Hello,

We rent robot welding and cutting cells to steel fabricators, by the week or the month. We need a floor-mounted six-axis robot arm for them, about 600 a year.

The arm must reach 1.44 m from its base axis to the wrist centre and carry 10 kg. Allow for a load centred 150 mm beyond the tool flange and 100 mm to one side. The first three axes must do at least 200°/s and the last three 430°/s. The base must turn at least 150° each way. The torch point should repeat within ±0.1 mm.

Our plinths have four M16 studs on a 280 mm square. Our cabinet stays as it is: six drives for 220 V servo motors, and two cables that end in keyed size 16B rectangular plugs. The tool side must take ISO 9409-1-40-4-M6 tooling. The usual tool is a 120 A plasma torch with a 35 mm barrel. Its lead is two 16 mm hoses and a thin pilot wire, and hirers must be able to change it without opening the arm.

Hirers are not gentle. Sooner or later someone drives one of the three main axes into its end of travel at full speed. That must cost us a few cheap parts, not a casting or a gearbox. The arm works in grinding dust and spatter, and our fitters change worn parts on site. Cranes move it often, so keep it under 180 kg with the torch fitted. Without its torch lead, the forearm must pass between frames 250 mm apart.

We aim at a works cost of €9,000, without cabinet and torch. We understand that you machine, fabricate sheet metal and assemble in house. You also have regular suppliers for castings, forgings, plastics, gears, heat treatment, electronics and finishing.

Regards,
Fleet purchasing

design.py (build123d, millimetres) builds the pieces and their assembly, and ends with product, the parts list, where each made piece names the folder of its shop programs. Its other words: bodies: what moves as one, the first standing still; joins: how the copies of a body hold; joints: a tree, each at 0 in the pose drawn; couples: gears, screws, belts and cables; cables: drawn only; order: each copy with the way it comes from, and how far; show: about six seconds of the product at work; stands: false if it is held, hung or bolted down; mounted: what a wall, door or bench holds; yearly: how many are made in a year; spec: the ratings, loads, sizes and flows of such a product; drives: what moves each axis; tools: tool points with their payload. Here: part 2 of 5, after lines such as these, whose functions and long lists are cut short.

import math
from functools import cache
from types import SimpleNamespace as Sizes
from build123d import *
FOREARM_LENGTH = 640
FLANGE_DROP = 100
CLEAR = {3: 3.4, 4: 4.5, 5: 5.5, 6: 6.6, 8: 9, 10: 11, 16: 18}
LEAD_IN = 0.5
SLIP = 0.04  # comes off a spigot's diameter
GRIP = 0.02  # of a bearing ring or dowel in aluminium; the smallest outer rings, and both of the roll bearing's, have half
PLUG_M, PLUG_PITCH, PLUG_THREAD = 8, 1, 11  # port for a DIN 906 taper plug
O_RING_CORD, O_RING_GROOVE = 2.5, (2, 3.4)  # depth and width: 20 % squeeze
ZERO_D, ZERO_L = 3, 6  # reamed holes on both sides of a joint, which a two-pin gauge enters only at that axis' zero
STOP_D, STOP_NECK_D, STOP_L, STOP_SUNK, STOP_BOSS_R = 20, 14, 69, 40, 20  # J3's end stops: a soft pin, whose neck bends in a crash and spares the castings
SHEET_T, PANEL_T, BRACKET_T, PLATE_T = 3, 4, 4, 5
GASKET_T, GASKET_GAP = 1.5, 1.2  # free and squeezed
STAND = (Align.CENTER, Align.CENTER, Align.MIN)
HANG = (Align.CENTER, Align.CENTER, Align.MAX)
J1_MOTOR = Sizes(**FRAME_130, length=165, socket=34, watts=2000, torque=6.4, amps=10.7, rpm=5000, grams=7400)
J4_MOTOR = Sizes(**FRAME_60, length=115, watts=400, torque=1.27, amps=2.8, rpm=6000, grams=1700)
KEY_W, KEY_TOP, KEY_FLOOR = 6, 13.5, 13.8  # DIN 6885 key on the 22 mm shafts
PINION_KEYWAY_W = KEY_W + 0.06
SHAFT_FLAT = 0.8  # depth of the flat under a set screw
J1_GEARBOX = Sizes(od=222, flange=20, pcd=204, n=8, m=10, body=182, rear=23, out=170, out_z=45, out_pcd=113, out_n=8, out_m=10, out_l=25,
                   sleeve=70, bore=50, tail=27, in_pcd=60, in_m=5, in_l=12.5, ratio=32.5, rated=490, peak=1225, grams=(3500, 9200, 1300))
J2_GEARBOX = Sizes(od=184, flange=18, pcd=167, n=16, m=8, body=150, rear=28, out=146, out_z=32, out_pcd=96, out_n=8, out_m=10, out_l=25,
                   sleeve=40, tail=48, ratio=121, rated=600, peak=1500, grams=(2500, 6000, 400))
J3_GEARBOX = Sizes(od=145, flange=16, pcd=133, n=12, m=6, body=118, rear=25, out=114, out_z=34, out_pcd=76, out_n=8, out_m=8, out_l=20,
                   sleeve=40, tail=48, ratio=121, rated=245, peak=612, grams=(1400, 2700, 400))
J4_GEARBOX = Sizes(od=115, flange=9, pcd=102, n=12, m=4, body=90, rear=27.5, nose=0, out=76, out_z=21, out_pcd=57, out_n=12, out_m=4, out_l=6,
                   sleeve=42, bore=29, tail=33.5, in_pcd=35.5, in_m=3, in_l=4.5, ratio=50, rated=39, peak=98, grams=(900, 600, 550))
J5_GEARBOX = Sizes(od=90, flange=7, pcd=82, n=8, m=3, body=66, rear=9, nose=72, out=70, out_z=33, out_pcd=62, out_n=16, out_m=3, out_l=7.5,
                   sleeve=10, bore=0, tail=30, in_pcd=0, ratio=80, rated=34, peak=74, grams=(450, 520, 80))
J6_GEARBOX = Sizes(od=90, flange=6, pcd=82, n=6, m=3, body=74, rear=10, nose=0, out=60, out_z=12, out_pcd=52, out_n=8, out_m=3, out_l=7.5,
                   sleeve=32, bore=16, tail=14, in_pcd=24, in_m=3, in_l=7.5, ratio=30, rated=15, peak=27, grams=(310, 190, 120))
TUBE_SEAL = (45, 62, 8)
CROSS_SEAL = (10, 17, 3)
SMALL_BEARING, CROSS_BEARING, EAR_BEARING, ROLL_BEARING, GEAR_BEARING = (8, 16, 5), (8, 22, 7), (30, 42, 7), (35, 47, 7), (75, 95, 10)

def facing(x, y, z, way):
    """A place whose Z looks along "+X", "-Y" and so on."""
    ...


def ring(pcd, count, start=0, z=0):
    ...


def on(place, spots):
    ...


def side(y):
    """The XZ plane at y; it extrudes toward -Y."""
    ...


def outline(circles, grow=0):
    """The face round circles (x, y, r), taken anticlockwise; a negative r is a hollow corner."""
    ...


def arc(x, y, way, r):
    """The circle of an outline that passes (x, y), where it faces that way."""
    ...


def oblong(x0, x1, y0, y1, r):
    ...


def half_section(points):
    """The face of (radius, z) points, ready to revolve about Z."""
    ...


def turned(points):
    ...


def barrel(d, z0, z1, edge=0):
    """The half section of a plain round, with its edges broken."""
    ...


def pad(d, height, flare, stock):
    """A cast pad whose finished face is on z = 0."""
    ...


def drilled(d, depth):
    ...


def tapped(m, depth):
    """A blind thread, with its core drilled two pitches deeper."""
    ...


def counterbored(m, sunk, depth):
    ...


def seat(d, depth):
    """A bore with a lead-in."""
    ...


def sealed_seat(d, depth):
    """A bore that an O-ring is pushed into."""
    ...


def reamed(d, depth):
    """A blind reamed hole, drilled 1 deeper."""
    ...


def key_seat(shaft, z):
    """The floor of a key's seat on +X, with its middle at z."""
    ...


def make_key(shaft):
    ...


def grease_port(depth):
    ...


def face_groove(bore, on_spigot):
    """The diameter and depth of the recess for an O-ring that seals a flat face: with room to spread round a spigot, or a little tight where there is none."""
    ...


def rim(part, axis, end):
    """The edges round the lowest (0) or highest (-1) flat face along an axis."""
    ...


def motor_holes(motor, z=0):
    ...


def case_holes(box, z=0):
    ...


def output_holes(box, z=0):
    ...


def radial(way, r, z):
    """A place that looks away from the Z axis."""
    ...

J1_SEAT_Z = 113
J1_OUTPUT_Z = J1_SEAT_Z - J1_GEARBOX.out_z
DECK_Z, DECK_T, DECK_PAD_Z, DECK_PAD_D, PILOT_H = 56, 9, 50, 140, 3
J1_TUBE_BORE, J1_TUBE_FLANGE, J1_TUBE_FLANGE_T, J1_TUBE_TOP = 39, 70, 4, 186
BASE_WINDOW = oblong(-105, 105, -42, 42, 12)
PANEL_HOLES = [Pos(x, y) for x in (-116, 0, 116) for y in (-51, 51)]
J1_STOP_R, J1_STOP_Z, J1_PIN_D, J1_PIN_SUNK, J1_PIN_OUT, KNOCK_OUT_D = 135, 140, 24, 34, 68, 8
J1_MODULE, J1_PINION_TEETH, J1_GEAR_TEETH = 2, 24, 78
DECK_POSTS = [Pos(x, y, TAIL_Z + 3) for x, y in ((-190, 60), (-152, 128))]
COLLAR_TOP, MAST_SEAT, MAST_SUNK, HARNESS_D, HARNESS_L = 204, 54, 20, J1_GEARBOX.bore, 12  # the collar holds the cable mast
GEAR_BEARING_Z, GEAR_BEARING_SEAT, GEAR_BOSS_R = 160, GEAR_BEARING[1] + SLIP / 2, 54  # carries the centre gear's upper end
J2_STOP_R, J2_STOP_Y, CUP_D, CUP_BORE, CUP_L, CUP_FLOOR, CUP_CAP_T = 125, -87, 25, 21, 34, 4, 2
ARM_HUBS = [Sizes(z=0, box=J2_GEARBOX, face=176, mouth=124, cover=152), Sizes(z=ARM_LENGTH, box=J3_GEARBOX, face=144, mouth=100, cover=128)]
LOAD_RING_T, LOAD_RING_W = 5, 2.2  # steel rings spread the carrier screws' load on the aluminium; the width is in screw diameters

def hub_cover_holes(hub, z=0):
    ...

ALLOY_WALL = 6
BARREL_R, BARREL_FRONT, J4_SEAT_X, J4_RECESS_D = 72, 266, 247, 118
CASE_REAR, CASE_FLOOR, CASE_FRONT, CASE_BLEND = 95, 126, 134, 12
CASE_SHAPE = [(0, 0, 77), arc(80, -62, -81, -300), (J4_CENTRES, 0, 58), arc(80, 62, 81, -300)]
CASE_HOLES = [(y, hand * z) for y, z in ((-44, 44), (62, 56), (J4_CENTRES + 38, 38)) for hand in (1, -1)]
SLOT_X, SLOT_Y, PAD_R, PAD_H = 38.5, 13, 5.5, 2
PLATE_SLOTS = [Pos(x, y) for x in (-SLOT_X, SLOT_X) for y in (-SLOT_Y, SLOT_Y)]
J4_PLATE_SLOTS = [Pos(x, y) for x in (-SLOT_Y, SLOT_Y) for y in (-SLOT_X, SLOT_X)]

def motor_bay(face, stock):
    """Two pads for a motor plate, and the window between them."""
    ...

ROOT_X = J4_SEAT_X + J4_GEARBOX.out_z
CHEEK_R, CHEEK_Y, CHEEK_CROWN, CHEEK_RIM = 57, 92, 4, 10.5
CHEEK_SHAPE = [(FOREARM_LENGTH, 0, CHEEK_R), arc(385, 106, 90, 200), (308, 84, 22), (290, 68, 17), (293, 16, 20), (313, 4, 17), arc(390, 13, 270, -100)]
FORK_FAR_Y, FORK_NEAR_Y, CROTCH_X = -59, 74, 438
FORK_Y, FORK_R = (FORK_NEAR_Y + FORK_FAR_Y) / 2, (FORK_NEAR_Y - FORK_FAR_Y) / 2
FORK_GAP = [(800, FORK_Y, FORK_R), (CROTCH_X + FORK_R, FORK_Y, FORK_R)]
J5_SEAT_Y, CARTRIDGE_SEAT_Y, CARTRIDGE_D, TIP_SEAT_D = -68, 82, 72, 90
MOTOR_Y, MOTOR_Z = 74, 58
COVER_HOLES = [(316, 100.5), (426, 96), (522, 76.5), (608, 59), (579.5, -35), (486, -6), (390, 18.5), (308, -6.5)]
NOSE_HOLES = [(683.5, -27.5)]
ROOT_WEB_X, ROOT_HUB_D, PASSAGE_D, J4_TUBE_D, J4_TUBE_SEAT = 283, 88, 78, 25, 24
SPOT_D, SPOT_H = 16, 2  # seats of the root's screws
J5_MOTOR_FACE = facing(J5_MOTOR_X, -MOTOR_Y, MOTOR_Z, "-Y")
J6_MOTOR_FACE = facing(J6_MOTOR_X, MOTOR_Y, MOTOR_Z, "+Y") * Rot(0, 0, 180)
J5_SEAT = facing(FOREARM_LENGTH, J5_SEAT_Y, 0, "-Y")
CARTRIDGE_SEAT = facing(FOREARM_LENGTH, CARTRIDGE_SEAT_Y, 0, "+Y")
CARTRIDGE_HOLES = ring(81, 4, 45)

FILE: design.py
ROOT_FACE = facing(ROOT_X - PILOT_H, 0, 0, "-X")
# A slanted hatch in the belly shuts the motor room; with it off, a driver reaches the root's screws and a hand the motors' plugs
HATCH_X, HATCH_SLANT, HATCH_RIM_T, HATCH_ROOM = 397, 35, 9, 2.5
HATCH = Pos(HATCH_X, 0, 0) * Rot(0, -HATCH_SLANT, 0) * facing(0, 0, 0, "-Z")
HATCH_PLAN = [(50, 0, 30), (30, 44, 8), (-30, 44, 8), (-50, 0, 30), (-30, -44, 8), (30, -44, 8)]
HATCH_HOLES = [Pos(x, y) for x, y, _ in HATCH_PLAN if y]
FOREARM_ZEROS = [facing(ROOT_X + 9, 0, 1 - BARREL_R, "-Z"), facing(FOREARM_LENGTH, -67, -CHEEK_R - 2, "-Z")]  # of J4 and J5
CHEEK_PADS = [Pos(470, FORK_Y + y, 97) * Rot(0, 12, 0) for y in (-65.5, 65.5)]  # tapped for a user's lead clamps


def cover_holes(hand, holes=(*COVER_HOLES, *NOSE_HOLES), height=0):
    return [facing(x, hand * (CHEEK_Y + height), z, "+Y" if hand > 0 else "-Y") for x, z in holes]


def forearm_casting(stock=0):
    along = facing(0, 0, 0, "+X")
    with BuildPart() as room:  # motor room
        extrude(side(MOTOR_Y - PAD_H - ALLOY_WALL) * outline(CHEEK_SHAPE, CHEEK_CROWN / 2 - ALLOY_WALL - 1), 2 * (MOTOR_Y - PAD_H - ALLOY_WALL))
        split(bisect_by=Plane.YZ.offset(CROTCH_X + 16), keep=Keep.BOTTOM)
        extrude(Pos(0, 0, -100) * outline(FORK_GAP, ALLOY_WALL), 250, mode=Mode.SUBTRACT)
        split(bisect_by=Plane.YZ.offset(ROOT_WEB_X + SPOT_H))
        split(bisect_by=Plane(HATCH).offset(-HATCH_RIM_T), keep=Keep.BOTTOM)
    with BuildPart() as chin:  # the passage's wall, and the hatch's rim
        with Locations(along * Pos(0, 0, ROOT_WEB_X + 20)):
            Cylinder(PASSAGE_D / 2 + ALLOY_WALL, 180, align=STAND)
        split(bisect_by=Plane(HATCH).offset(-2), keep=Keep.BOTTOM)
        extrude(HATCH * Pos(0, 0, stock) * outline(HATCH_PLAN), -HATCH_RIM_T - 6 - stock)
    with BuildPart() as arm:
        loft([side(y) * outline(CHEEK_SHAPE, grow) for y, grow in ((CHEEK_Y + stock, 0), (0, CHEEK_CROWN), (-CHEEK_Y - stock, 0))])
        extrude(Pos(0, 0, -100) * outline(FORK_GAP), 250, mode=Mode.SUBTRACT)
        fillet(arm.edges(Select.NEW), 4)
        with Locations(along):  # collar
            add(turned([(0, ROOT_X - PILOT_H - stock), (ROOT_HUB_D / 2, ROOT_X - PILOT_H - stock), (ROOT_HUB_D / 2, ROOT_X), (BARREL_R - 3, ROOT_X), (BARREL_R - 1, ROOT_X + 2),
                        (BARREL_R - 2, 288), (60, 312), (48, 332), (44, 334), (0, 334)]))
        extrude(HATCH * outline(HATCH_PLAN, HATCH_ROOM), 60, mode=Mode.SUBTRACT)
        add(chin.part)
        for place in CHEEK_PADS:
            add(place * pad(14, 6, 2, 0))
        add(room.part, mode=Mode.SUBTRACT)
        with Locations(along):
            add(turned([(0, ROOT_WEB_X + SPOT_H), (PASSAGE_D / 2, ROOT_WEB_X + SPOT_H), (PASSAGE_D / 2, 470), (0, 470)]), mode=Mode.SUBTRACT)
        for hand, tip, motor, step in ((1, CARTRIDGE_SEAT, J6_MOTOR_FACE, 400), (-1, J5_SEAT, J5_MOTOR_FACE, 460)):  # belt rooms
            with BuildPart(mode=Mode.PRIVATE) as bay:
                floor = abs(tip.position.Y) - PAD_H
                extrude(side(hand * 100) * outline(CHEEK_SHAPE, -CHEEK_RIM), hand * (100 - min(floor, MOTOR_Y - PAD_H)))
                with Locations((step, 0, 0)):
                    Box(400, 2 * max(floor, MOTOR_Y - PAD_H), 300, align=(Align.MIN if hand > 0 else Align.MAX, Align.CENTER, Align.CENTER), mode=Mode.SUBTRACT)
            add(bay.part, mode=Mode.SUBTRACT)
            motor_bay(motor, stock)
            with Locations(tip * Pos(0, 0, stock)):
                Cylinder(TIP_SEAT_D / 2, PAD_H + 1 + stock, align=HANG)
                drilled(CARTRIDGE_D - 2 * stock, 14)
    return arm.part


def make_forearm():
    with BuildPart() as arm:
        add(forearm_casting())
        with Locations(ROOT_FACE):
            seat(J4_GEARBOX.out, PILOT_H)
        with Locations(ROOT_FACE * Pos(0, 0, -PILOT_H)):
            drilled(J4_TUBE_SEAT, 20)
        with Locations(*on(HATCH, HATCH_HOLES)):
            tapped(4, 11)
        with Locations(*FOREARM_ZEROS):
            drilled(ZERO_D, ZERO_L)
        with Locations(*CHEEK_PADS):
            tapped(6, 9)
        with Locations(*on(ROOT_FACE, output_holes(J4_GEARBOX))):
            drilled(CLEAR[J4_GEARBOX.out_m], 18)
        with Locations(*on(facing(ROOT_WEB_X + SPOT_H, 0, 0, "+X"), output_holes(J4_GEARBOX))):
            drilled(SPOT_D, SPOT_H)
        with Locations(J5_SEAT, CARTRIDGE_SEAT):
            seat(CARTRIDGE_D, 3)
        with Locations(*on(J5_SEAT, case_holes(J5_GEARBOX))):
            drilled(J5_GEARBOX.m, 10)
        with Locations(*on(CARTRIDGE_SEAT, CARTRIDGE_HOLES), *on(J5_MOTOR_FACE, PLATE_SLOTS), *on(J6_MOTOR_FACE, PLATE_SLOTS)):
            drilled(4, 9)
        with Locations(*cover_holes(1), *cover_holes(-1)):
            tapped(4, 9.5)
    return arm.part


COVER_H, COVER_WALL, SCALLOP_D = 18, 4, 12
RIM_SEATS, NOSE_SEATS = (COVER_HOLES, 12), (NOSE_HOLES, 4)
COVER_ROWS = [(0, 0, 0), (6, 0.4, 1), (12, 1.6, 9), (16, 4, 20), (COVER_H, 7, 27)]  # height, inset, and how far the nose falls back
JACK_HOLE, JACK_SPOT_D = facing(690, CHEEK_Y + 7, -3, "+Y"), 6  # a thread in the near cover's nose, to push it off its sealant
COVER_ROOM_ROWS = [(-5, 13.2, 0), (6, 13.8, 3), (COVER_H - COVER_WALL, 15.5, 18)]


def cover_loft(rows):
    return Solid.make_loft([(side(CHEEK_Y + h) * outline([(FOREARM_LENGTH - back, 0.24 * back, CHEEK_R)] + CHEEK_SHAPE[1:], -inset)).outer_wire() for h, inset, back in rows])


def cover_body(hand, stock=0):
    with BuildPart() as cover:
        add(cover_loft(COVER_ROWS))
        if stock:
            add(cover_loft([(-stock, -0.1, 0), COVER_ROWS[0]]))
        if hand < 0:
            mirror(about=Plane.XZ, mode=Mode.REPLACE)
    return cover.part


def cover_room(hand):
    room = cover_loft(COVER_ROOM_ROWS)
    return room if hand > 0 else room.mirror(Plane.XZ)


def cheek_cover(hand):
    """Like the other covers on machined rims, it is bedded in liquid gasket."""
    with BuildPart() as cover:
        add(cover_body(hand))
        add(cover_room(hand), mode=Mode.SUBTRACT)
        with Locations(*cover_holes(hand, *RIM_SEATS), *cover_holes(hand, *NOSE_SEATS)):
            Cylinder(SCALLOP_D / 2, COVER_H, align=STAND, mode=Mode.SUBTRACT)
            drilled(CLEAR[4], COVER_H)
        if hand > 0:
            with Locations(JACK_HOLE):
                Cylinder(JACK_SPOT_D / 2, COVER_H, align=STAND, mode=Mode.SUBTRACT)
                drilled(4, COVER_H)
    return cover.part


def make_near_cover():
    return cheek_cover(1)


def make_far_cover():
    return cheek_cover(-1)


# ---------------------------------------------------------------- wrist
DRUM_TOP, DRUM_SHOULDER, DRUM_BOTTOM, DRUM_COVER_T = -43, -62, -90, 4
DRUM_PLAN = [(49, -40, 16), (18, 6, 52), (44, 55, 17), (-33, 52, 20), (-14, 4, 52), (-47, -40, 16)]
DRUM_HOLES = [Pos(x, y) for x, y, r in DRUM_PLAN if r < 30]
EAR_R, EAR_OUTER_Y, EAR_INNER_Y, ROUND_COVER_D, ROUND_COVER_T, ROUND_COVER_SUNK = 47, -57, -29, 72, 5, 2
J5_UNIT = facing(0, J5_SEAT_Y - J5_GEARBOX.flange, 0, "+Y")
J5_OUTPUT_Y = J5_SEAT_Y - J5_GEARBOX.flange + J5_GEARBOX.out_z
J6_SEAT_Z, J6_POCKET_D, J6_ROOF_Z = -76, 92, -51
J6_SEAT = facing(0, 0, J6_SEAT_Z, "-Z")
J6_MODULE, J6_PINION_TEETH, J6_GEAR_TEETH = 1, 30, 70
PINION_Y = J6_MODULE * (J6_PINION_TEETH + J6_GEAR_TEETH) / 2
GEAR_EAR_PLAN, GEAR_EAR_TOP, GEAR_EAR_SPIGOT, GEAR_EAR_FOOT = oblong(-27, 27, 32, 72, 5), 48, 33, -50
GEAR_EAR_HOLES, GEAR_EAR_SUNK = [Pos(x, 63) for x in (-20, 20)], 27
EAR_DOWEL, SMALL_DOWEL_D, SMALL_DOWEL_L = Pos(-21, 39, DRUM_TOP), 4, 12  # clocks the gear ear on its spigot
WRIST_ZEROS = [facing(-EAR_R, -48, 0, "-X"), facing(-66, 0, DRUM_BOTTOM + 7, "-X")]  # of J5 and J6
EAR_BLEND = 7
J6_PORT_L, J6_PORT_SPOT_D, J6_PORT_SPOT_H = 38, 12, 8
J6_PORTS = [facing(x, y, DRUM_SHOULDER - 1, "-X") for x, y in ((-51, 47), (-62, -20))]  # grease goes in at the pinion, and leaves past the gear


def wrist_casting(stock=0):
    with BuildPart() as wrist:
        extrude(Pos(0, 0, DRUM_BOTTOM - stock) * outline(DRUM_PLAN), DRUM_SHOULDER - DRUM_BOTTOM + stock)
        loft([Pos(0, 0, z) * outline(DRUM_PLAN, grow) for z, grow in ((DRUM_SHOULDER, 0), (-52, -4), (DRUM_TOP - 1.5, -13))])
        extrude(Pos(0, 0, DRUM_TOP + stock) * outline(oblong(-27, 27, 31, 71.5, 5)), -25 - stock)
        with BuildPart(mode=Mode.PRIVATE) as ear:
            extrude(side(EAR_INNER_Y) * outline([(0, 0, EAR_R), (8 - EAR_R, -70, 8), (EAR_R - 8, -70, 8)]), EAR_INNER_Y - EAR_OUTER_Y - 1.5)
            fillet(rim(ear.part, Axis.Y, -1), 6)
        add(ear.part)
        with BuildSketch(Plane.YZ):  # blends the ear into the drum
            with Locations((EAR_INNER_Y + EAR_BLEND, DRUM_TOP - 1.5 + EAR_BLEND)):
                Rectangle(EAR_BLEND + 2, EAR_BLEND + 2, align=(Align.MAX, Align.MAX))
                Circle(EAR_BLEND, mode=Mode.SUBTRACT)
        extrude(amount=EAR_R - 8, both=True)
        with Locations(facing(0, EAR_OUTER_Y - stock, 0, "-Y")):
            Cylinder(EAR_R - 4, 4 + stock, align=HANG)
            drilled(J5_GEARBOX.out - 2 * stock, J5_OUTPUT_Y - EAR_OUTER_Y)
        pocket, bore = J6_POCKET_D / 2 - stock, J6_GEARBOX.body / 2 - stock
        add(turned([(0, -100), (pocket, -100), (pocket, J6_SEAT_Z - stock), (bore, J6_SEAT_Z - stock), (bore, J6_ROOF_Z - stock), (0, J6_ROOF_Z - stock)]), mode=Mode.SUBTRACT)
    return wrist.part


def make_wrist_body():
    with BuildPart() as wrist:
        add(wrist_casting())
        with Locations(facing(0, EAR_OUTER_Y, 0, "-Y")):
            seat(J5_GEARBOX.out, 3)
        with Locations(facing(0, EAR_INNER_Y, 0, "+Y")):
            drilled(ROUND_COVER_D, ROUND_COVER_SUNK)
        with Locations(*on(facing(0, EAR_INNER_Y, 0, "+Y"), output_holes(J5_GEARBOX))):
            drilled(CLEAR[3], 15)
        with Locations(J6_SEAT):
            sealed_seat(J6_GEARBOX.body, 3)
        with Locations(*J6_PORTS):
            Cylinder(J6_PORT_SPOT_D / 2, J6_PORT_SPOT_H, align=STAND, mode=Mode.SUBTRACT)
            grease_port(J6_PORT_L)
        with Locations(*on(J6_SEAT, case_holes(J6_GEARBOX))):
            tapped(J6_GEARBOX.m, 7.5)
        with Locations((0, PINION_Y, DRUM_TOP)):
            seat(GEAR_EAR_SPIGOT, 24)
        with Locations(*[Pos(0, 0, DRUM_BOTTOM) * hole * Rot(180, 0, 0) for hole in GEAR_EAR_HOLES]):
            counterbored(5, GEAR_EAR_SUNK, 50)
        with Locations(*[Pos(0, 0, DRUM_BOTTOM) * hole * Rot(180, 0, 0) for hole in DRUM_HOLES]):
            tapped(4, 10)
        with Locations(EAR_DOWEL):
            reamed(SMALL_DOWEL_D, SMALL_DOWEL_L / 2 + 1)
        with Locations(*WRIST_ZEROS):
            drilled(ZERO_D, ZERO_L)
    return wrist.part


MITRE_TEETH, MITRE_BACK, MITRE_ROOM_D, MITRE_SCREW_Z, SMALL_SHAFT = 20, 17.5, 24, 3, SMALL_BEARING[0]
# Each small bearing is pressed on one ring only; the other slides, and is held by retaining compound
SMALL_SHOULDER, SMALL_WAIST, SMALL_SEAT, SMALL_SLIP_SEAT = 10.4, 13, SMALL_BEARING[1] - GRIP / 2, SMALL_BEARING[1] + SLIP / 2
SHIM_D, SHIM_T, MITRE_KEY_Z = 10, 0.5, 4.8  # a shim behind each mitre gear is picked in steps of 0.05 to set their mesh
SMALL_TIGHT, SMALL_FREE = SMALL_SHAFT + 0.005, SMALL_SHAFT - SLIP / 2  # ground: k5 under a bearing, and a slip fit under a gear or pulley
CAP_T, CAP_HOLES = 4, [Pos(x, PINION_Y + 2) for x in (-20, 20)]
EAR_FACE_Y = FORK_NEAR_Y - 2
EAR_PLUG = facing(27, PINION_Y, PLUG_M / 2 - MITRE_BACK, "+X")  # takes grease, and the key for the lower mitre gear's set screw


def make_gear_ear():
    """The wrist's near ear, which houses the mitre pair of J6; its foot and its cap are bedded in liquid gasket."""
    with BuildPart() as ear:
        extrude(Pos(0, 0, DRUM_TOP) * outline(GEAR_EAR_PLAN), GEAR_EAR_TOP - DRUM_TOP)
        with Locations((0, PINION_Y, 0)):
            r = (GEAR_EAR_SPIGOT - SLIP) / 2
            add(turned([(0, GEAR_EAR_FOOT), (r - LEAD_IN, GEAR_EAR_FOOT), (r, GEAR_EAR_FOOT + LEAD_IN), (r, DRUM_TOP), (0, DRUM_TOP)]))
        with Locations((0, PINION_Y, GEAR_EAR_TOP)):
            drilled(MITRE_ROOM_D, GEAR_EAR_TOP + MITRE_BACK)
            drilled(SMALL_SEAT, GEAR_EAR_TOP + MITRE_BACK + SMALL_BEARING[2])
            drilled(SMALL_WAIST, 110)
        with Locations(facing(0, PINION_Y, GEAR_EAR_FOOT, "-Z")):
            seat(SMALL_SLIP_SEAT, SMALL_BEARING[2] + 1)
        with Locations(facing(0, EAR_FACE_Y, 0, "+Y")):
            seat(EAR_BEARING[1] - GRIP, EAR_BEARING[2])
            drilled(36, EAR_BEARING[2] + 1)
            drilled(MITRE_ROOM_D - 1, EAR_FACE_Y - PINION_Y)
        with Locations(EAR_PLUG):
            drilled(PLUG_M, 20)
        with Locations(*on(Pos(0, 0, GEAR_EAR_TOP), CAP_HOLES)):
            tapped(4, 10)
        with Locations(*[Pos(0, 0, DRUM_TOP) * hole * Rot(180, 0, 0) for hole in GEAR_EAR_HOLES]):
            tapped(5, 12)
        with Locations(EAR_DOWEL * Rot(180, 0, 0)):
            reamed(SMALL_DOWEL_D - GRIP, SMALL_DOWEL_L / 2)
    return ear.part


# ---------------------------------------------------------------- turned pieces
def lathe_work(outside, inside=()):
    """Revolves (diameter, z) points: the outside, and the bore if there is one, both with z rising."""
    ends = [(d / 2, z) for d, z in inside[::-1]] or [(0, outside[-1][1]), (0, outside[0][1])]
    revolve(half_section([(d / 2, z) for d, z in outside] + ends), Axis.Z)


def involute_gear(module, teeth, backlash):
    """The face of a 20 degree spur gear, with a tooth on +X."""
    pitch = module * teeth / 2
    base, tip, root = pitch * math.cos(math.radians(20)), pitch + module, pitch - 1.25 * module
    roll = lambda r: math.sqrt(max(r * r / base ** 2 - 1, 0)) - math.acos(min(base / r, 1))
    half = lambda r: (math.pi * module / 2 - backlash) / (2 * pitch) + roll(pitch) - roll(r)
    polar = lambda r, a: Vector(r * math.cos(a), r * math.sin(a))
    radii, step, edges = [root + (tip - root) * k / 5 for k in range(6)], 2 * math.pi / teeth, []
    for k in range(teeth):
        rising, falling = ([polar(r, k * step + way * half(r)) for r in radii] for way in (-1, 1))
        edges += [Edge.make_spline(rising), Edge.make_three_point_arc(rising[-1], polar(tip, k * step), falling[-1]), Edge.make_spline(falling[::-1]),
                  Edge.make_three_point_arc(falling[0], polar(root, (k + 0.5) * step), polar(root, (k + 1) * step - half(root)))]
    return Face(Wire(edges))


def cut_teeth(gear):
    """Takes the tooth gaps out of a turned blank."""
    rim_face = Face(Wire.make_circle(gear.tip / 2 + 1), [involute_gear(gear.module, gear.teeth, gear.backlash).outer_wire()])
    extrude(Pos(0, 0, gear.z0) * rim_face, gear.z1 - gear.z0, dir=(0, 0, 1), mode=Mode.SUBTRACT)


# Fits, bores and hardening can use up 0.11 of J1's backlash and 0.14 of J6's; after the reducers it is 0.25 and 0.5 minutes of arc
J1_BACKLASH, J6_BACKLASH = 0.18, 0.16


def spur(module, teeth, backlash, z0, z1):
    """Each gear of a pair has half of their backlash."""
    return Sizes(module=module, teeth=teeth, z0=z0, z1=z1, tip=module * (teeth + 2), backlash=backlash / 2)


# J1 cable tube; its collar centres it in the reducer's bore, and an O-ring there keeps the grease from the cables
TUBE_COLLAR_D, TUBE_COLLAR_H, TUBE_O_RING, TUBE_GROOVE_Z = J1_GEARBOX.bore - SLIP, 10, J1_GEARBOX.bore - 2 * O_RING_GROOVE[0], (3, 3 + O_RING_GROOVE[1])
J1_TUBE_OUT = [(J1_TUBE_FLANGE - 1.2, -J1_TUBE_FLANGE_T), (J1_TUBE_FLANGE - 0.2, 0.5 - J1_TUBE_FLANGE_T), (J1_TUBE_FLANGE - 0.2, 0), (TUBE_COLLAR_D, 0),
               (TUBE_COLLAR_D, TUBE_GROOVE_Z[0]), (TUBE_O_RING, TUBE_GROOVE_Z[0]), (TUBE_O_RING, TUBE_GROOVE_Z[1]), (TUBE_COLLAR_D, TUBE_GROOVE_Z[1]),
               (TUBE_COLLAR_D, TUBE_COLLAR_H - 0.5), (TUBE_COLLAR_D - 1, TUBE_COLLAR_H), (TUBE_SEAL[0], TUBE_COLLAR_H),
               (TUBE_SEAL[0], J1_TUBE_TOP - J1_OUTPUT_Z - 2), (TUBE_SEAL[0] - 1.5, J1_TUBE_TOP - J1_OUTPUT_Z)]
J1_TUBE_IN = [(J1_TUBE_BORE + 2, -J1_TUBE_FLANGE_T), (J1_TUBE_BORE, 1 - J1_TUBE_FLANGE_T), (J1_TUBE_BORE, J1_TUBE_TOP - J1_OUTPUT_Z - 1), (J1_TUBE_BORE + 2, J1_TUBE_TOP - J1_OUTPUT_Z)]


def make_j1_cable_tube():
    with BuildPart() as tube:
        lathe_work(J1_TUBE_OUT, J1_TUBE_IN)
    return tube.part


# Cable mast: pressed into the turret's collar, it holds the upper harness clamp on a step, 0.38 m above the lower one
TURNED_GRIP = 0.06  # of a turned piece in iron
MAST_D, MAST_BORE, MAST_TOP = 55, 48, 455
MAST_FOOT, MAST_STEP = COLLAR_TOP - MAST_SUNK, MAST_TOP - HARNESS_L
MAST_OUT = [(MAST_SEAT - 1, MAST_FOOT), (MAST_SEAT + TURNED_GRIP, MAST_FOOT + 0.5), (MAST_SEAT + TURNED_GRIP, COLLAR_TOP + 2), (MAST_D, COLLAR_TOP + 2), (MAST_D, MAST_TOP)]
MAST_IN = [(MAST_BORE, MAST_FOOT), (MAST_BORE, MAST_STEP), (HARNESS_D, MAST_STEP), (HARNESS_D, MAST_TOP - 1), (HARNESS_D + 2, MAST_TOP)]


def make_cable_mast():
    with BuildPart() as mast:
        lathe_work(MAST_OUT, MAST_IN)
    return mast.part


J1_PIN_PROFILE = [(2 * r, z) for r, z in barrel(J1_PIN_D + TURNED_GRIP, -J1_PIN_SUNK, J1_PIN_OUT, 1) if r]


def make_j1_stop_pin():
    with BuildPart() as pin:
        lathe_work(J1_PIN_PROFILE)
    return pin.part


# End stop pin of J3: the shank is pressed into the elbow, and two cones ease it into the neck that bends
STOP_SHANK_D, STOP_TIP = STOP_D + 2 * GRIP, STOP_L - STOP_SUNK
END_STOP_PROFILE = [(STOP_SHANK_D - 1, -STOP_SUNK), (STOP_SHANK_D, 1.5 - STOP_SUNK), (STOP_SHANK_D, -3), (STOP_NECK_D + 1, -0.5), (STOP_NECK_D, 1.5),
                    (STOP_NECK_D, STOP_TIP - 1), (STOP_NECK_D - 2, STOP_TIP)]


def make_end_stop_pin():
    with BuildPart() as pin:
        lathe_work(END_STOP_PROFILE)
    return pin.part


# J2 stop cup, its floor on the anvil
CUP_OUT = [(CUP_D, 0), (CUP_D, CUP_L)]
CUP_IN = [(CLEAR[6], 0), (CLEAR[6], CUP_FLOOR), (CUP_BORE, CUP_FLOOR), (CUP_BORE, CUP_L - 0.5), (CUP_BORE + 1, CUP_L)]


def make_j2_stop_cup():
    with BuildPart() as cup:
        lathe_work(CUP_OUT, CUP_IN)
    return cup.part


# J1 centre gear, seated on the reducer's input sleeve at z = 0; it runs between the sleeve's one bearing and a second in the turret
J1_GEAR = spur(J1_MODULE, J1_GEAR_TEETH, J1_BACKLASH, 4, 18)
J1_GEAR_WEB, J1_JOURNAL, J1_JOURNAL_Z = 10, GEAR_BEARING[0] + GRIP / 2, GEAR_BEARING_Z - J1_SEAT_Z - J1_GEARBOX.tail
J1_GEAR_END = J1_JOURNAL_Z + GEAR_BEARING[2]
J1_GEAR_OUT = [(83, -2), (84, -1.5), (84, J1_GEAR.z0), (J1_GEAR.tip, J1_GEAR.z0), (J1_GEAR.tip, J1_GEAR.z1), (80, J1_GEAR.z1), (80, J1_JOURNAL_Z),
               (J1_JOURNAL, J1_JOURNAL_Z), (J1_JOURNAL, J1_GEAR_END - 0.5), (J1_JOURNAL - 1, J1_GEAR_END)]
J1_GEAR_IN = [(J1_GEARBOX.sleeve + 1, -2), (J1_GEARBOX.sleeve, -1.5), (J1_GEARBOX.sleeve, 0), (J1_GEARBOX.bore, 0), (J1_GEARBOX.bore, J1_GEAR_WEB), (69.5, J1_GEAR_WEB), (69.5, J1_GEAR_END)]


def input_holes(box, z=0):
    return ring(box.in_pcd, 6, 0, z)


def make_j1_centre_gear():
    with BuildPart() as gear:
        lathe_work(J1_GEAR_OUT, J1_GEAR_IN)
        with Locations(*input_holes(J1_GEARBOX, J1_GEAR_WEB)):
            drilled(CLEAR[5], J1_GEAR_WEB)
        cut_teeth(J1_GEAR)
    return gear.part


# J1 pinion, z measured from the motor's flange
SHAFT_SHOULDER = 8
J1_PINION = spur(J1_MODULE, J1_PINION_TEETH, J1_BACKLASH, 28, J1_MOTOR.shaft_l + 0.5)
J1_PINION_OUT = [(37, SHAFT_SHOULDER), (38, SHAFT_SHOULDER + 0.5), (38, J1_PINION.z0), (J1_PINION.tip, J1_PINION.z0), (J1_PINION.tip, J1_PINION.z1)]
J1_PINION_IN = [(J1_MOTOR.shaft + 1, SHAFT_SHOULDER), (J1_MOTOR.shaft, SHAFT_SHOULDER + 0.5), (J1_MOTOR.shaft, J1_PINION.z1)]


def keyway(z0, z1, width=KEY_W):
    with Locations((0, 0, z0)):
        Box(KEY_FLOOR, width, z1 - z0, align=(Align.MIN, Align.CENTER, Align.MIN), mode=Mode.SUBTRACT)


def make_j1_pinion():
    with BuildPart() as pinion:
        lathe_work(J1_PINION_OUT, J1_PINION_IN)
        keyway(SHAFT_SHOULDER, J1_PINION.z1, PINION_KEYWAY_W)
        cut_teeth(J1_PINION)
    return pinion.part


# J4 input ring, z measured back from the reducer's input end; its screws' heads lie in the recess that centres the drive shaft
J4_INPUT_X = J4_SEAT_X - J4_GEARBOX.tail

J4_RING_D, J4_RING_WEB, J4_RING_T, J4_RING_RECESS, J4_RING_HOLES = 62, 4, 10, 44, ring(53, 2, 90)
J4_RING_OUT = [(J4_RING_D - 1, -2), (J4_RING_D, -1.5), (J4_RING_D, J4_RING_T - 0.5), (J4_RING_D - 1, J4_RING_T)]
J4_RING_IN = [(J4_GEARBOX.sleeve + 1, -2), (J4_GEARBOX.sleeve, -1.5), (J4_GEARBOX.sleeve, 0), (J4_GEARBOX.bore, 0), (J4_GEARBOX.bore, J4_RING_WEB),
              (J4_RING_RECESS, J4_RING_WEB), (J4_RING_RECESS, J4_RING_T - 0.5), (J4_RING_RECESS + 1, J4_RING_T)]


def make_j4_input_ring():
    with BuildPart() as adapter:
        lathe_work(J4_RING_OUT, J4_RING_IN)
        with Locations(*input_holes(J4_GEARBOX, J4_RING_WEB)):
            drilled(CLEAR[3], J4_RING_WEB)
        with Locations(*on(Pos(0, 0, J4_RING_T), J4_RING_HOLES)):
            drilled(SMALL_DOWEL_D - GRIP, J4_RING_T + 2)
    return adapter.part


# J4 drive shaft, z measured back from its flange; its bearing holds it, and its front end floats in the input ring, which it turns by two greased pins
J4_SHAFT_FLOAT, DRIVE_PIN_L, DRIVE_PIN_HOLE = 0.5, 16, SMALL_DOWEL_D + 0.1
J4_SHAFT_X, J4_JOURNAL, J4_PULLEY_SEAT = J4_INPUT_X - J4_RING_T - J4_SHAFT_FLOAT, ROLL_BEARING[0] + GRIP / 2, ROLL_BEARING[0] - SLIP / 2
J4_SHAFT_FLANGE, J4_SHAFT_SHOULDER, J4_SHAFT_END = 5, J4_SHAFT_X - CASE_FLOOR - ROLL_BEARING[2], J4_SHAFT_X - 100
J4_SHAFT_OUT = [(J4_RING_RECESS - 1, -3), (J4_RING_RECESS - SLIP, -2.5), (J4_RING_RECESS - SLIP, 0), (J4_RING_D, 0), (J4_RING_D, J4_SHAFT_FLANGE), (38, J4_SHAFT_FLANGE), (38, J4_SHAFT_SHOULDER),
                (J4_JOURNAL, J4_SHAFT_SHOULDER), (J4_JOURNAL, J4_SHAFT_SHOULDER + ROLL_BEARING[2]), (J4_PULLEY_SEAT, J4_SHAFT_SHOULDER + ROLL_BEARING[2] + 0.5),
                (J4_PULLEY_SEAT, J4_SHAFT_END - 0.5), (J4_PULLEY_SEAT - 1, J4_SHAFT_END)]
J4_SHAFT_IN = [(J4_GEARBOX.bore, -3), (J4_GEARBOX.bore, J4_SHAFT_END)]
J4_KEY_SEAT = key_seat(ROLL_BEARING[0], J4_SHAFT_END - 14)


def make_j4_drive_shaft():
    with BuildPart() as shaft:
        lathe_work(J4_SHAFT_OUT, J4_SHAFT_IN)
        with Locations(*on(Pos(0, 0, J4_SHAFT_FLANGE), J4_RING_HOLES)):
            drilled(DRIVE_PIN_HOLE, J4_SHAFT_FLANGE)
        add(J4_KEY_SEAT * make_key(ROLL_BEARING[0]), mode=Mode.SUBTRACT)
    return shaft.part


# J4 cable tube: it is pressed into the forearm up to a shoulder, its nose holds the wrist leads' clamp, and its rear end runs in a bush in the belt cover
J4_TUBE_BORE, J4_TUBE_L, J4_TUBE_TIGHT, J4_TUBE_NOSE = 21, 213, J4_TUBE_SEAT + 0.04, J4_TUBE_SEAT - 0.4
J4_TUBE_SHOULDER, J4_TUBE_FIT_END = (x - CASE_REAR + SHEET_T for x in (ROOT_X, ROOT_WEB_X + SPOT_H))
J4_TUBE_OUT = [(J4_TUBE_D - 1, 0), (J4_TUBE_D, 0.5), (J4_TUBE_D, J4_TUBE_SHOULDER), (J4_TUBE_TIGHT, J4_TUBE_SHOULDER), (J4_TUBE_TIGHT, J4_TUBE_FIT_END),
               (J4_TUBE_NOSE, J4_TUBE_FIT_END + 0.5), (J4_TUBE_NOSE, J4_TUBE_L - 0.5), (J4_TUBE_NOSE - 1, J4_TUBE_L)]
J4_TUBE_IN = [(J4_TUBE_BORE, 0), (J4_TUBE_BORE, J4_TUBE_L)]
BUSH_D, BUSH_FLANGE, BUSH_FLANGE_T = 28, 35, 1.5


def make_j4_cable_tube():
    with BuildPart() as tube:
        lathe_work(J4_TUBE_OUT, J4_TUBE_IN)
    return tube.part


# J6 cartridge, z measured outward from the fork's middle
# Its nose slides in the ear's bearing and centres it, and its spigot has play, so that neither ear strains the other; a lip seal behind the bearings keeps the gears' grease from the belt
NOSE_D, CARTRIDGE_SPIGOT, EAR_FLOAT = EAR_BEARING[0] - SLIP / 2, CARTRIDGE_D - 0.12, 0.5
CARTRIDGE_T, CROSS_SEAT, CROSS_BEARINGS = 4, CROSS_BEARING[1] + SLIP / 2, (PINION_Y + MITRE_BACK, PINION_Y + MITRE_BACK + CROSS_BEARING[2] + SHIM_T)
CARTRIDGE_NOSE, CARTRIDGE_END, CROSS_SHOULDER = EAR_FACE_Y - EAR_BEARING[2], CARTRIDGE_SEAT_Y + CARTRIDGE_T, CROSS_BEARINGS[1] + CROSS_BEARING[2]
KEY_NOTCH_W, KEY_NOTCH_H = 10, 2  # lets a key reach the mitre gear's set screw
CROSS_SEAL_Z = CARTRIDGE_END - 0.5
CARTRIDGE_OUT = [(NOSE_D - 1, CARTRIDGE_NOSE), (NOSE_D, CARTRIDGE_NOSE + 0.5), (NOSE_D, EAR_FACE_Y + EAR_FLOAT), (33, EAR_FACE_Y + EAR_FLOAT), (33, FORK_NEAR_Y + 0.5),
                 (CARTRIDGE_SPIGOT - 1, FORK_NEAR_Y + 0.5), (CARTRIDGE_SPIGOT, FORK_NEAR_Y + 1), (CARTRIDGE_SPIGOT, CARTRIDGE_SEAT_Y), (TIP_SEAT_D, CARTRIDGE_SEAT_Y),
                 (TIP_SEAT_D, CARTRIDGE_END - 0.5), (TIP_SEAT_D - 1, CARTRIDGE_END)]
CARTRIDGE_IN = [(CROSS_SEAT + 1, CARTRIDGE_NOSE), (CROSS_SEAT, CARTRIDGE_NOSE + 0.5), (CROSS_SEAT, CROSS_SHOULDER), (CROSS_SEAL[1] + 1, CROSS_SHOULDER), (CROSS_SEAL[1], CROSS_SHOULDER + 0.5),
                (CROSS_SEAL[1], CROSS_SEAL_Z - 0.3), (CROSS_SEAL[1] + 0.6, CROSS_SEAL_Z), (32, CROSS_SEAL_Z), (35, CARTRIDGE_END)]


def make_cartridge():
    with BuildPart() as cartridge:
        lathe_work(CARTRIDGE_OUT, CARTRIDGE_IN)
        with Locations(*on(Pos(0, 0, CARTRIDGE_END), CARTRIDGE_HOLES)):
            drilled(CLEAR[4], CARTRIDGE_T)
        with Locations((0, 0, CARTRIDGE_NOSE)):
            Box(EAR_BEARING[0], KEY_NOTCH_W, KEY_NOTCH_H, align=(Align.MIN, Align.CENTER, Align.MIN), mode=Mode.SUBTRACT)
    return cartridge.part


PULLEY_HUB, PULLEY_L, PULLEY_GAP = 6, 18.7, 6
BELT_RISE = (PULLEY_HUB + PULLEY_L) / 2
DRIVEN_PULLEY_Y = MOTOR_Y + PULLEY_GAP + 2 * BELT_RISE
CROSS_NOSE, CROSS_COLLAR_END = PINION_Y + 8, DRIVEN_PULLEY_Y - PULLEY_L
CROSS_SHAFT_OUT = [(SMALL_FREE - 1, CROSS_NOSE), (SMALL_FREE, CROSS_NOSE + 0.5), (SMALL_FREE, CROSS_BEARINGS[0]), (SMALL_TIGHT, CROSS_BEARINGS[0] + 0.5), (SMALL_TIGHT, CROSS_SHOULDER),
                   (CROSS_SEAL[0], CROSS_SHOULDER), (CROSS_SEAL[0], CROSS_COLLAR_END - 0.3), (CROSS_SEAL[0] - 0.6, CROSS_COLLAR_END), (SMALL_FREE, CROSS_COLLAR_END),
                   (SMALL_FREE, DRIVEN_PULLEY_Y - 0.5), (SMALL_FREE - 1, DRIVEN_PULLEY_Y)]
CROSS_KEY_SEATS = [key_seat(SMALL_SHAFT, z) for z in (CROSS_BEARINGS[0] - MITRE_KEY_Z, DRIVEN_PULLEY_Y - 5.5)]


def make_cross_shaft():
    with BuildPart() as shaft:
        lathe_work(CROSS_SHAFT_OUT)
        with Locations(*CROSS_KEY_SEATS):
            add(make_key(SMALL_SHAFT), mode=Mode.SUBTRACT)
    return shaft.part


# J6 pinion shaft, z measured from the bend axis
J6_PINION = spur(J6_MODULE, J6_PINION_TEETH, J6_BACKLASH, -65.5, -55.5)
PINION_BEARINGS = (GEAR_EAR_FOOT + 1, -MITRE_BACK - SMALL_BEARING[2])
PINION_TIGHT_END = PINION_BEARINGS[0] + SMALL_BEARING[2]
J6_PINION_OUT = [(J6_PINION.tip, J6_PINION.z0), (J6_PINION.tip, J6_PINION.z1), (SMALL_SHOULDER, J6_PINION.z1), (SMALL_SHOULDER, PINION_BEARINGS[0]),
                 (SMALL_TIGHT, PINION_BEARINGS[0]), (SMALL_TIGHT, PINION_TIGHT_END), (SMALL_FREE, PINION_TIGHT_END + 0.5), (SMALL_FREE, -8.5), (SMALL_FREE - 1, -8)]
PINION_KEY_SEAT = key_seat(SMALL_SHAFT, MITRE_KEY_Z - MITRE_BACK)


def make_j6_pinion_shaft():
    with BuildPart() as shaft:
        lathe_work(J6_PINION_OUT)
        add(PINION_KEY_SEAT * make_key(SMALL_SHAFT), mode=Mode.SUBTRACT)
        cut_teeth(J6_PINION)
    return shaft.part


# J6 gear, seated on the reducer's input hub at z = 0
J6_GEAR = spur(J6_MODULE, J6_GEAR_TEETH, J6_BACKLASH, -2.5, 5.5)
J6_GEAR_OUT = [(J6_GEAR.tip, J6_GEAR.z0), (J6_GEAR.tip, J6_GEAR.z1)]
J6_GEAR_IN = [(J6_GEARBOX.sleeve + 1, J6_GEAR.z0), (J6_GEARBOX.sleeve, J6_GEAR.z0 + 0.5), (J6_GEARBOX.sleeve, 0), (J6_GEARBOX.bore, 0), (J6_GEARBOX.bore, J6_GEAR.z1)]


def make_j6_gear():
    with BuildPart() as gear:
        lathe_work(J6_GEAR_OUT, J6_GEAR_IN)
        with Locations(*input_holes(J6_GEARBOX, J6_GEAR.z1)):
            drilled(CLEAR[3], J6_GEAR.z1)
        cut_teeth(J6_GEAR)
    return gear.part


ROUND_COVER_OUT = [(ROUND_COVER_D - 1.4, 0), (ROUND_COVER_D - 0.4, 0.5), (ROUND_COVER_D - 0.4, ROUND_COVER_T - 0.5), (ROUND_COVER_D - 1.4, ROUND_COVER_T)]
ROUND_COVER_BORE = 3


def make_round_cover():
    with BuildPart() as cover:
        lathe_work(ROUND_COVER_OUT)
        with Locations(*output_holes(J5_GEARBOX, ROUND_COVER_T)):
            counterbored(3, ROUND_COVER_BORE, ROUND_COVER_T)
    return cover.part


# Tool flange, its face on z = 0, to ISO 9409-1-40-4-M6; the reducer's screws lie behind its rim, and notch it; an O-ring in its pilot shuts the reducer's bore
FLANGE_RIM_D, FLANGE_RIM_H = 50, 6
FLANGE_D, FLANGE_T, FLANGE_RECESS, FLANGE_PCD, FLANGE_PILOT, FLANGE_SUNK, DOWEL_D = 62, FLANGE_DROP + J6_SEAT_Z - J6_GEARBOX.out_z, 25, 40, 30, 9, 6
FLANGE_OUT = [(FLANGE_RIM_D - 1, 0), (FLANGE_RIM_D - SLIP / 2, 0.5), (FLANGE_RIM_D - SLIP / 2, FLANGE_RIM_H), (FLANGE_D - 1, FLANGE_RIM_H), (FLANGE_D, FLANGE_RIM_H + 0.5), (FLANGE_D, FLANGE_T), (FLANGE_PILOT - SLIP, FLANGE_T), (FLANGE_PILOT - SLIP, FLANGE_T + 2), (FLANGE_PILOT - 1, FLANGE_T + 2.5)]
FLANGE_IN = [(FLANGE_RECESS + 1, 0), (FLANGE_RECESS, 0.5), (FLANGE_RECESS, 6), (0, 6), (0, FLANGE_T + 2.5)]
FLANGE_HOLES, FLANGE_DOWEL = ring(FLANGE_PCD, 4, 45), Pos(FLANGE_PCD / 2, 0)
FLANGE_ZERO = radial(270, FLANGE_RIM_D / 2, FLANGE_RIM_H / 2)
FLANGE_O_RING, FLANGE_TOP = 19, FLANGE_OUT[-1][1]
FLANGE_GROOVE_D, FLANGE_GROOVE_Z = face_groove(FLANGE_O_RING, False)[0], FLANGE_T + PILOT_H - O_RING_GROOVE[0]
UNDER = Rot(180, 0, 0)


def make_tool_flange():
    with BuildPart() as flange:
        lathe_work(FLANGE_OUT, FLANGE_IN)
        with Locations((0, 0, FLANGE_TOP)):
            drilled(FLANGE_GROOVE_D, FLANGE_TOP - FLANGE_GROOVE_Z)
        with Locations(*on(UNDER, output_holes(J6_GEARBOX))):
            counterbored(3, FLANGE_SUNK, FLANGE_T)
        with Locations(*on(UNDER, FLANGE_HOLES)):
            drilled(6, FLANGE_T)
        with Locations(UNDER * FLANGE_DOWEL):
            drilled(DOWEL_D, FLANGE_T)
        with Locations(FLANGE_ZERO):
            drilled(ZERO_D, ZERO_L)
    return flange.part


# ---------------------------------------------------------------- torch holder
ADAPTER_D, ADAPTER_T, ADAPTER_SUNK, SPACER_HOLES = 68, 13, 7, ring(60, 4)
# Pilots centre the adapter and the spacer; two diamond pins in the adapter, their lands across the radius, only clock them
SPACER_DOWEL = Rot(0, 0, 200) * Pos(29, 0, -ADAPTER_T)  # lets the spacer go on one way only
ADAPTER_OUT = [(ADAPTER_D - 1, -ADAPTER_T), (ADAPTER_D, 0.5 - ADAPTER_T), (ADAPTER_D, -1), (ADAPTER_D - 2, 0), (FLANGE_RECESS - SLIP, 0), (FLANGE_RECESS - SLIP, 3.5), (FLANGE_RECESS - 1, 4)]
ADAPTER_IN = [(FLANGE_RECESS + 1, -ADAPTER_T), (FLANGE_RECESS, 0.5 - ADAPTER_T), (FLANGE_RECESS, 4 - ADAPTER_T), (16, 4 - ADAPTER_T), (16, 4)]


def make_tool_adapter():
    with BuildPart() as adapter:
        lathe_work(ADAPTER_OUT, ADAPTER_IN)
        with Locations(*on(Pos(0, 0, -ADAPTER_T) * UNDER, FLANGE_HOLES)):
            counterbored(6, ADAPTER_SUNK, ADAPTER_T)
        with Locations(*SPACER_HOLES):
            drilled(4, ADAPTER_T)
        with Locations(FLANGE_DOWEL):
            drilled(DOWEL_D - GRIP, ADAPTER_T)
        with Locations(SPACER_DOWEL * UNDER):
            drilled(SMALL_DOWEL_D - GRIP, ADAPTER_T)
    return adapter.part


SPACER_FLANGE_Z, SPACER_D, SPACER_FLATS, HOLDER_TOP, HOLDER_H, HOLDER_W, PIN_D, PIN_END = -20, 50, 46, -112, 24, 30, 16, -129
SPACER_OUT = [(PIN_D - 1, PIN_END), (PIN_D - SLIP, PIN_END + 0.5), (PIN_D - SLIP, HOLDER_TOP), (34, HOLDER_TOP), (34, -78), (SPACER_D - 2, -75), (SPACER_D, -74), (SPACER_D, -41),
              (SPACER_D - 3, -41), (SPACER_D - 3, -38), (SPACER_D, -38), (SPACER_D, -27), (SPACER_D - 5, -27), (SPACER_D - 5, SPACER_FLANGE_Z),
              (ADAPTER_D - 2, SPACER_FLANGE_Z), (ADAPTER_D, SPACER_FLANGE_Z + 1), (ADAPTER_D, -ADAPTER_T - 0.5), (ADAPTER_D - 1, -ADAPTER_T),
              (FLANGE_RECESS - SLIP, -ADAPTER_T), (FLANGE_RECESS - SLIP, 2.5 - ADAPTER_T), (FLANGE_RECESS - 1, 3 - ADAPTER_T)]
SPACER_FLAT_Z, PIN_FLAT_Z = (-66, -27), (PIN_END, HOLDER_TOP - 5)


def make_tool_spacer():
    with BuildPart() as spacer:
        lathe_work(SPACER_OUT)
        with Locations(*on(Pos(0, 0, -ADAPTER_T), SPACER_HOLES)):
            drilled(CLEAR[4], -ADAPTER_T - SPACER_FLANGE_Z)
        with Locations(SPACER_DOWEL):
            drilled(SMALL_DOWEL_D, -ADAPTER_T - SPACER_FLANGE_Z)
        with Locations(facing(0, 0, PIN_END, "-Z")):
            tapped(6, 16)
        for d, z0, z1, way in ((SPACER_FLATS, *SPACER_FLAT_Z, 90), (SPACER_FLATS, *SPACER_FLAT_Z, 270), (PIN_D - 2 * SHAFT_FLAT, *PIN_FLAT_Z, 90)):
            with Locations(Rot(0, 0, way) * Pos(d / 2, 0, z0)):
                Box(5, 30, z1 - z0, align=(Align.MIN, Align.CENTER, Align.MIN), mode=Mode.SUBTRACT)
    return spacer.part


PIVOT_X, PIVOT_Z, PIVOT_R, TONGUE_W, PIVOT_LAP_X, SLOT_R, SLOT_WAYS, TORCH_TILT = 90, -122, 17, 10, 69, 11.5, (85, 175), 36
HOLDER_SHAPE = [(PIVOT_X, PIVOT_Z, PIVOT_R), arc(62, HOLDER_TOP, 90, -15), (-14, HOLDER_TOP - 2, 2), (-14, HOLDER_TOP - HOLDER_H + 2, 2), arc(68, HOLDER_TOP - HOLDER_H, 270, -15)]
HOLDER_SET_SCREW = facing(0, HOLDER_W / 2, HOLDER_TOP - HOLDER_H / 2, "+Y")
STOP_PIN_D, STOP_PIN_WAY = 4, 130


def make_holder_arm():
    with BuildPart() as arm:
        extrude(side(HOLDER_W / 2) * outline(HOLDER_SHAPE), HOLDER_W)
        with Locations((PIVOT_LAP_X, TONGUE_W / 2, PIVOT_Z)):
            Box(50, HOLDER_W, 50, align=(Align.MIN, Align.MAX, Align.CENTER), mode=Mode.SUBTRACT)
        with BuildSketch(side(HOLDER_W / 2)):
            with Locations((PIVOT_X, PIVOT_Z)):
                Circle(CLEAR[8] / 2)
            SlotArc(Edge.make_circle(SLOT_R, Plane((PIVOT_X, PIVOT_Z, 0)), *SLOT_WAYS), STOP_PIN_D + 0.5)
        extrude(amount=HOLDER_W, mode=Mode.SUBTRACT)
        with Locations((0, 0, HOLDER_TOP)):
            seat(PIN_D, HOLDER_TOP - PIN_END + 1)
            drilled(CLEAR[6], HOLDER_H)
        with Locations(HOLDER_SET_SCREW):
            drilled(6, HOLDER_W / 2)
    return arm.part


TORCH_D, CLAMP_L, CLAMP_W, CLAMP_BACK, CLAMP_FRONT, CLAMP_CORNER, CLAMP_REACH, TONGUE_R, SLIT_W = 35, 36, 46, -32, 23, 6, 46, 15, 2
CLAMP = Pos(PIVOT_X, 0, PIVOT_Z) * Rot(0, TORCH_TILT, 0) * Rot(0, 0, 180) * Pos(-CLAMP_REACH, 0, 0)
PINCH_HOLES, PINCH_SUNK = [facing(-24.5, CLAMP_W / 2, z, "+Y") for z in (-9, 9)], 12
STOP_PIN_AT = (CLAMP.inverse() * Pos(PIVOT_X, 0, PIVOT_Z) * Rot(0, -STOP_PIN_WAY, 0) * Pos(SLOT_R, 0, 0)).position


def make_torch_clamp():
    with BuildPart() as clamp:
        with Locations((CLAMP_BACK, 0, 0)):
            Box(CLAMP_FRONT - CLAMP_BACK, CLAMP_W, CLAMP_L, align=(Align.MIN, Align.CENTER, Align.CENTER))
        chamfer(clamp.edges().filter_by(Axis.Z), CLAMP_CORNER)
        with BuildSketch(side(TONGUE_W / 2)):
            with Locations((CLAMP_REACH, 0)):
                Circle(TONGUE_R)
                Rectangle(CLAMP_REACH - CLAMP_FRONT, 2 * TONGUE_R, align=(Align.MAX, Align.CENTER))
        extrude(amount=TONGUE_W)
        with Locations((0, 0, CLAMP_L / 2)):
            seat(TORCH_D, CLAMP_L)
        Box(-CLAMP_BACK, SLIT_W, CLAMP_L, align=(Align.MAX, Align.CENTER, Align.CENTER), mode=Mode.SUBTRACT)
        with Locations(*PINCH_HOLES):
            counterbored(5, PINCH_SUNK, CLAMP_W / 2)
            drilled(5, CLAMP_W)
        with Locations(facing(CLAMP_REACH, TONGUE_W / 2, 0, "+Y")):
            drilled(8, TONGUE_W)
        with Locations(facing(STOP_PIN_AT.X, TONGUE_W / 2, STOP_PIN_AT.Z, "+Y")):
            drilled(STOP_PIN_D - GRIP, TONGUE_W)
    return clamp.part


# ---------------------------------------------------------------- sheet and tube
def sheet(face, thickness, *holes):
    """A flat piece with its sets of holes, each (diameter, places)."""
    with BuildPart() as piece:
        extrude(face, thickness, dir=(0, 0, 1))
        for d, places in holes:
            with Locations(*places):
                Cylinder(d / 2, thickness, align=STAND, mode=Mode.SUBTRACT)
    return piece.part


def disc(d):
    return Face(Wire.make_circle(d / 2))


PANEL_PLAN, EARTH_STUD = oblong(-124, 124, -59, 59, 8), Pos(4, -15)
CONNECTORS, CONNECTOR_CUT_OUT = [Pos(x, 0) for x in (-81, -27)], oblong(-17.5, 17.5, -43, 43, 2)  # bulkhead housings of size 16B
CONNECTOR_HOLES = [Pos(x, y) for x in (-16, 16) for y in (-51.5, 51.5)]
LID_WINDOW, LID_PLAN, LID_HOLES = oblong(-38, 38, -37, 37, 4), oblong(-48, 48, -48, 48, 6), [Pos(x, y) for x in (-42, 42) for y in (-42, 42)]  # the cells come out on a lid of their own
WRIST_LINK, WRIST_LINK_HOLES, COVER_STUD = Pos(125, -27), [Pos(x, 0) for x in (-19, 19)], Pos(91, -4)  # where the wrist's leads part, and the earth stud beside it
WRIST_GLAND_HOLES = ring(43, 4, 45)
BOARD_AT, BOARD_W, BOARD_H, BOARD_T, STANDOFF_L, STANDOFF_D = Pos(62, 0), 72, 70, 1.6, 12, 4.2
BOARD_HOLES, BOARD_PLUG, CELL_YS = [Pos(x, y) for x in (-31, 31) for y in (-30, 30)], (0, -28), (15, -4)


def pierced(plan, *windows):
    return Face(outline(plan).outer_wire(), [window.outer_wire() for window in windows])


def make_connector_panel():
    return sheet(pierced(PANEL_PLAN, BOARD_AT * outline(LID_WINDOW), *[place * outline(CONNECTOR_CUT_OUT) for place in CONNECTORS]), PANEL_T, (CLEAR[5], PANEL_HOLES),
                 (4, [c * h for c in CONNECTORS for h in CONNECTOR_HOLES] + on(BOARD_AT, LID_HOLES)), (5, [EARTH_STUD]))


def make_panel_gasket():
    return sheet(pierced(PANEL_PLAN, outline(BASE_WINDOW, 1)), GASKET_T, (CLEAR[5], PANEL_HOLES))


def make_battery_lid():
    return sheet(outline(LID_PLAN), PANEL_T, (CLEAR[4], LID_HOLES), (STANDOFF_D, BOARD_HOLES))


def make_hatch():
    return sheet(outline(HATCH_PLAN), SHEET_T, (CLEAR[4], HATCH_HOLES))


def make_hatch_gasket():
    return sheet(pierced(HATCH_PLAN, outline([(46, 0, 23), (0, 9, 30), (-46, 0, 23), (0, -9, 30)])), GASKET_T, (CLEAR[4], HATCH_HOLES))


def load_ring(box):
    width = round(LOAD_RING_W * box.out_m)
    with BuildPart() as washer:
        with BuildSketch():
            Circle(box.out_pcd / 2 + box.out_m)
            Circle(box.out_pcd / 2 + box.out_m - width, mode=Mode.SUBTRACT)
            with Locations(*output_holes(box)):
                Circle(CLEAR[box.out_m] / 2, mode=Mode.SUBTRACT)
        extrude(amount=LOAD_RING_T)
    return washer.part


def make_j2_load_ring():
    return load_ring(J2_GEARBOX)


def make_j3_load_ring():
    return load_ring(J3_GEARBOX)


def make_battery_board():
    return sheet(outline(oblong(-BOARD_W / 2, BOARD_W / 2, -BOARD_H / 2, BOARD_H / 2, 2)), BOARD_T, (3.2, BOARD_HOLES), (2.64, [Pos(s * 23.24, y - 6 * s) for y in CELL_YS for s in (1, -1)]))


def make_turret_deck():
    return sheet(outline([(-88, 52, 8), (-88, 152, 8), (-140, 128, 26), (-186, 62, 20)]), SHEET_T, (CLEAR[6], [Pos(p.position.X, p.position.Y) for p in DECK_POSTS]))


def make_shoulder_cover():
    return sheet(disc(ARM_HUBS[0].cover), SHEET_T, (CLEAR[4], hub_cover_holes(ARM_HUBS[0])))


def make_elbow_cover():
    return sheet(disc(ARM_HUBS[1].cover), SHEET_T, (CLEAR[4], hub_cover_holes(ARM_HUBS[1])))


def make_belt_cover():
    return sheet(outline(CASE_SHAPE), SHEET_T, (CLEAR[4], [Pos(*hole) for hole in CASE_HOLES]), (BUSH_D - GRIP, [Pos()]), (3, on(WRIST_LINK, WRIST_LINK_HOLES) + WRIST_GLAND_HOLES), (5, [COVER_STUD]))


J4_PLATE_D, SLOT_L = 94, 7
MOTOR_PLATE_PLAN = [(u * x, v * y, r) for u, v in ((1, 1), (-1, 1), (-1, -1), (1, -1)) for x, y, r in ((SLOT_X + 1, SLOT_Y, PAD_R), (24.5, 24.5, 6))[::u * v]]


def motor_plate(plan, slots):
    """Carries a 60 frame motor; its slots tension the belt."""
    with BuildPart() as plate:
        with BuildSketch():
            add(plan)
            Circle(J4_MOTOR.spigot / 2 + 0.15, mode=Mode.SUBTRACT)
            with Locations(*slots):
                SlotOverall(SLOT_L, CLEAR[4], mode=Mode.SUBTRACT)
            with Locations(*motor_holes(J4_MOTOR)):
                Circle(J4_MOTOR.m / 2, mode=Mode.SUBTRACT)
        extrude(amount=PLATE_T)
    return plate.part


def make_motor_plate():
    """For J5 and J6: trimmed close round its holes, so that it clears the cast walls all along its slots."""
    return motor_plate(outline(MOTOR_PLATE_PLAN), PLATE_SLOTS)


def make_j4_motor_plate():
    return motor_plate(disc(J4_PLATE_D), J4_PLATE_SLOTS)


def make_ear_cap():
    return sheet(outline(GEAR_EAR_PLAN), CAP_T, (CLEAR[4], CAP_HOLES))


SUNK_D = 9  # ISO 10642 M4


def countersunk(face, thickness, screws, *holes):
    """A flat piece whose M4 screws enter from below."""
    with BuildPart() as cover:
        add(sheet(face, thickness, (CLEAR[4], screws), *holes))
        with Locations(*screws):
            Cone(SUNK_D / 2, CLEAR[4] / 2, (SUNK_D - CLEAR[4]) / 2, align=STAND, mode=Mode.SUBTRACT)
    return cover.part


def make_drum_cover():
    return countersunk(outline(DRUM_PLAN), DRUM_COVER_T, DRUM_HOLES, (FLANGE_D + 1, [Pos()]))
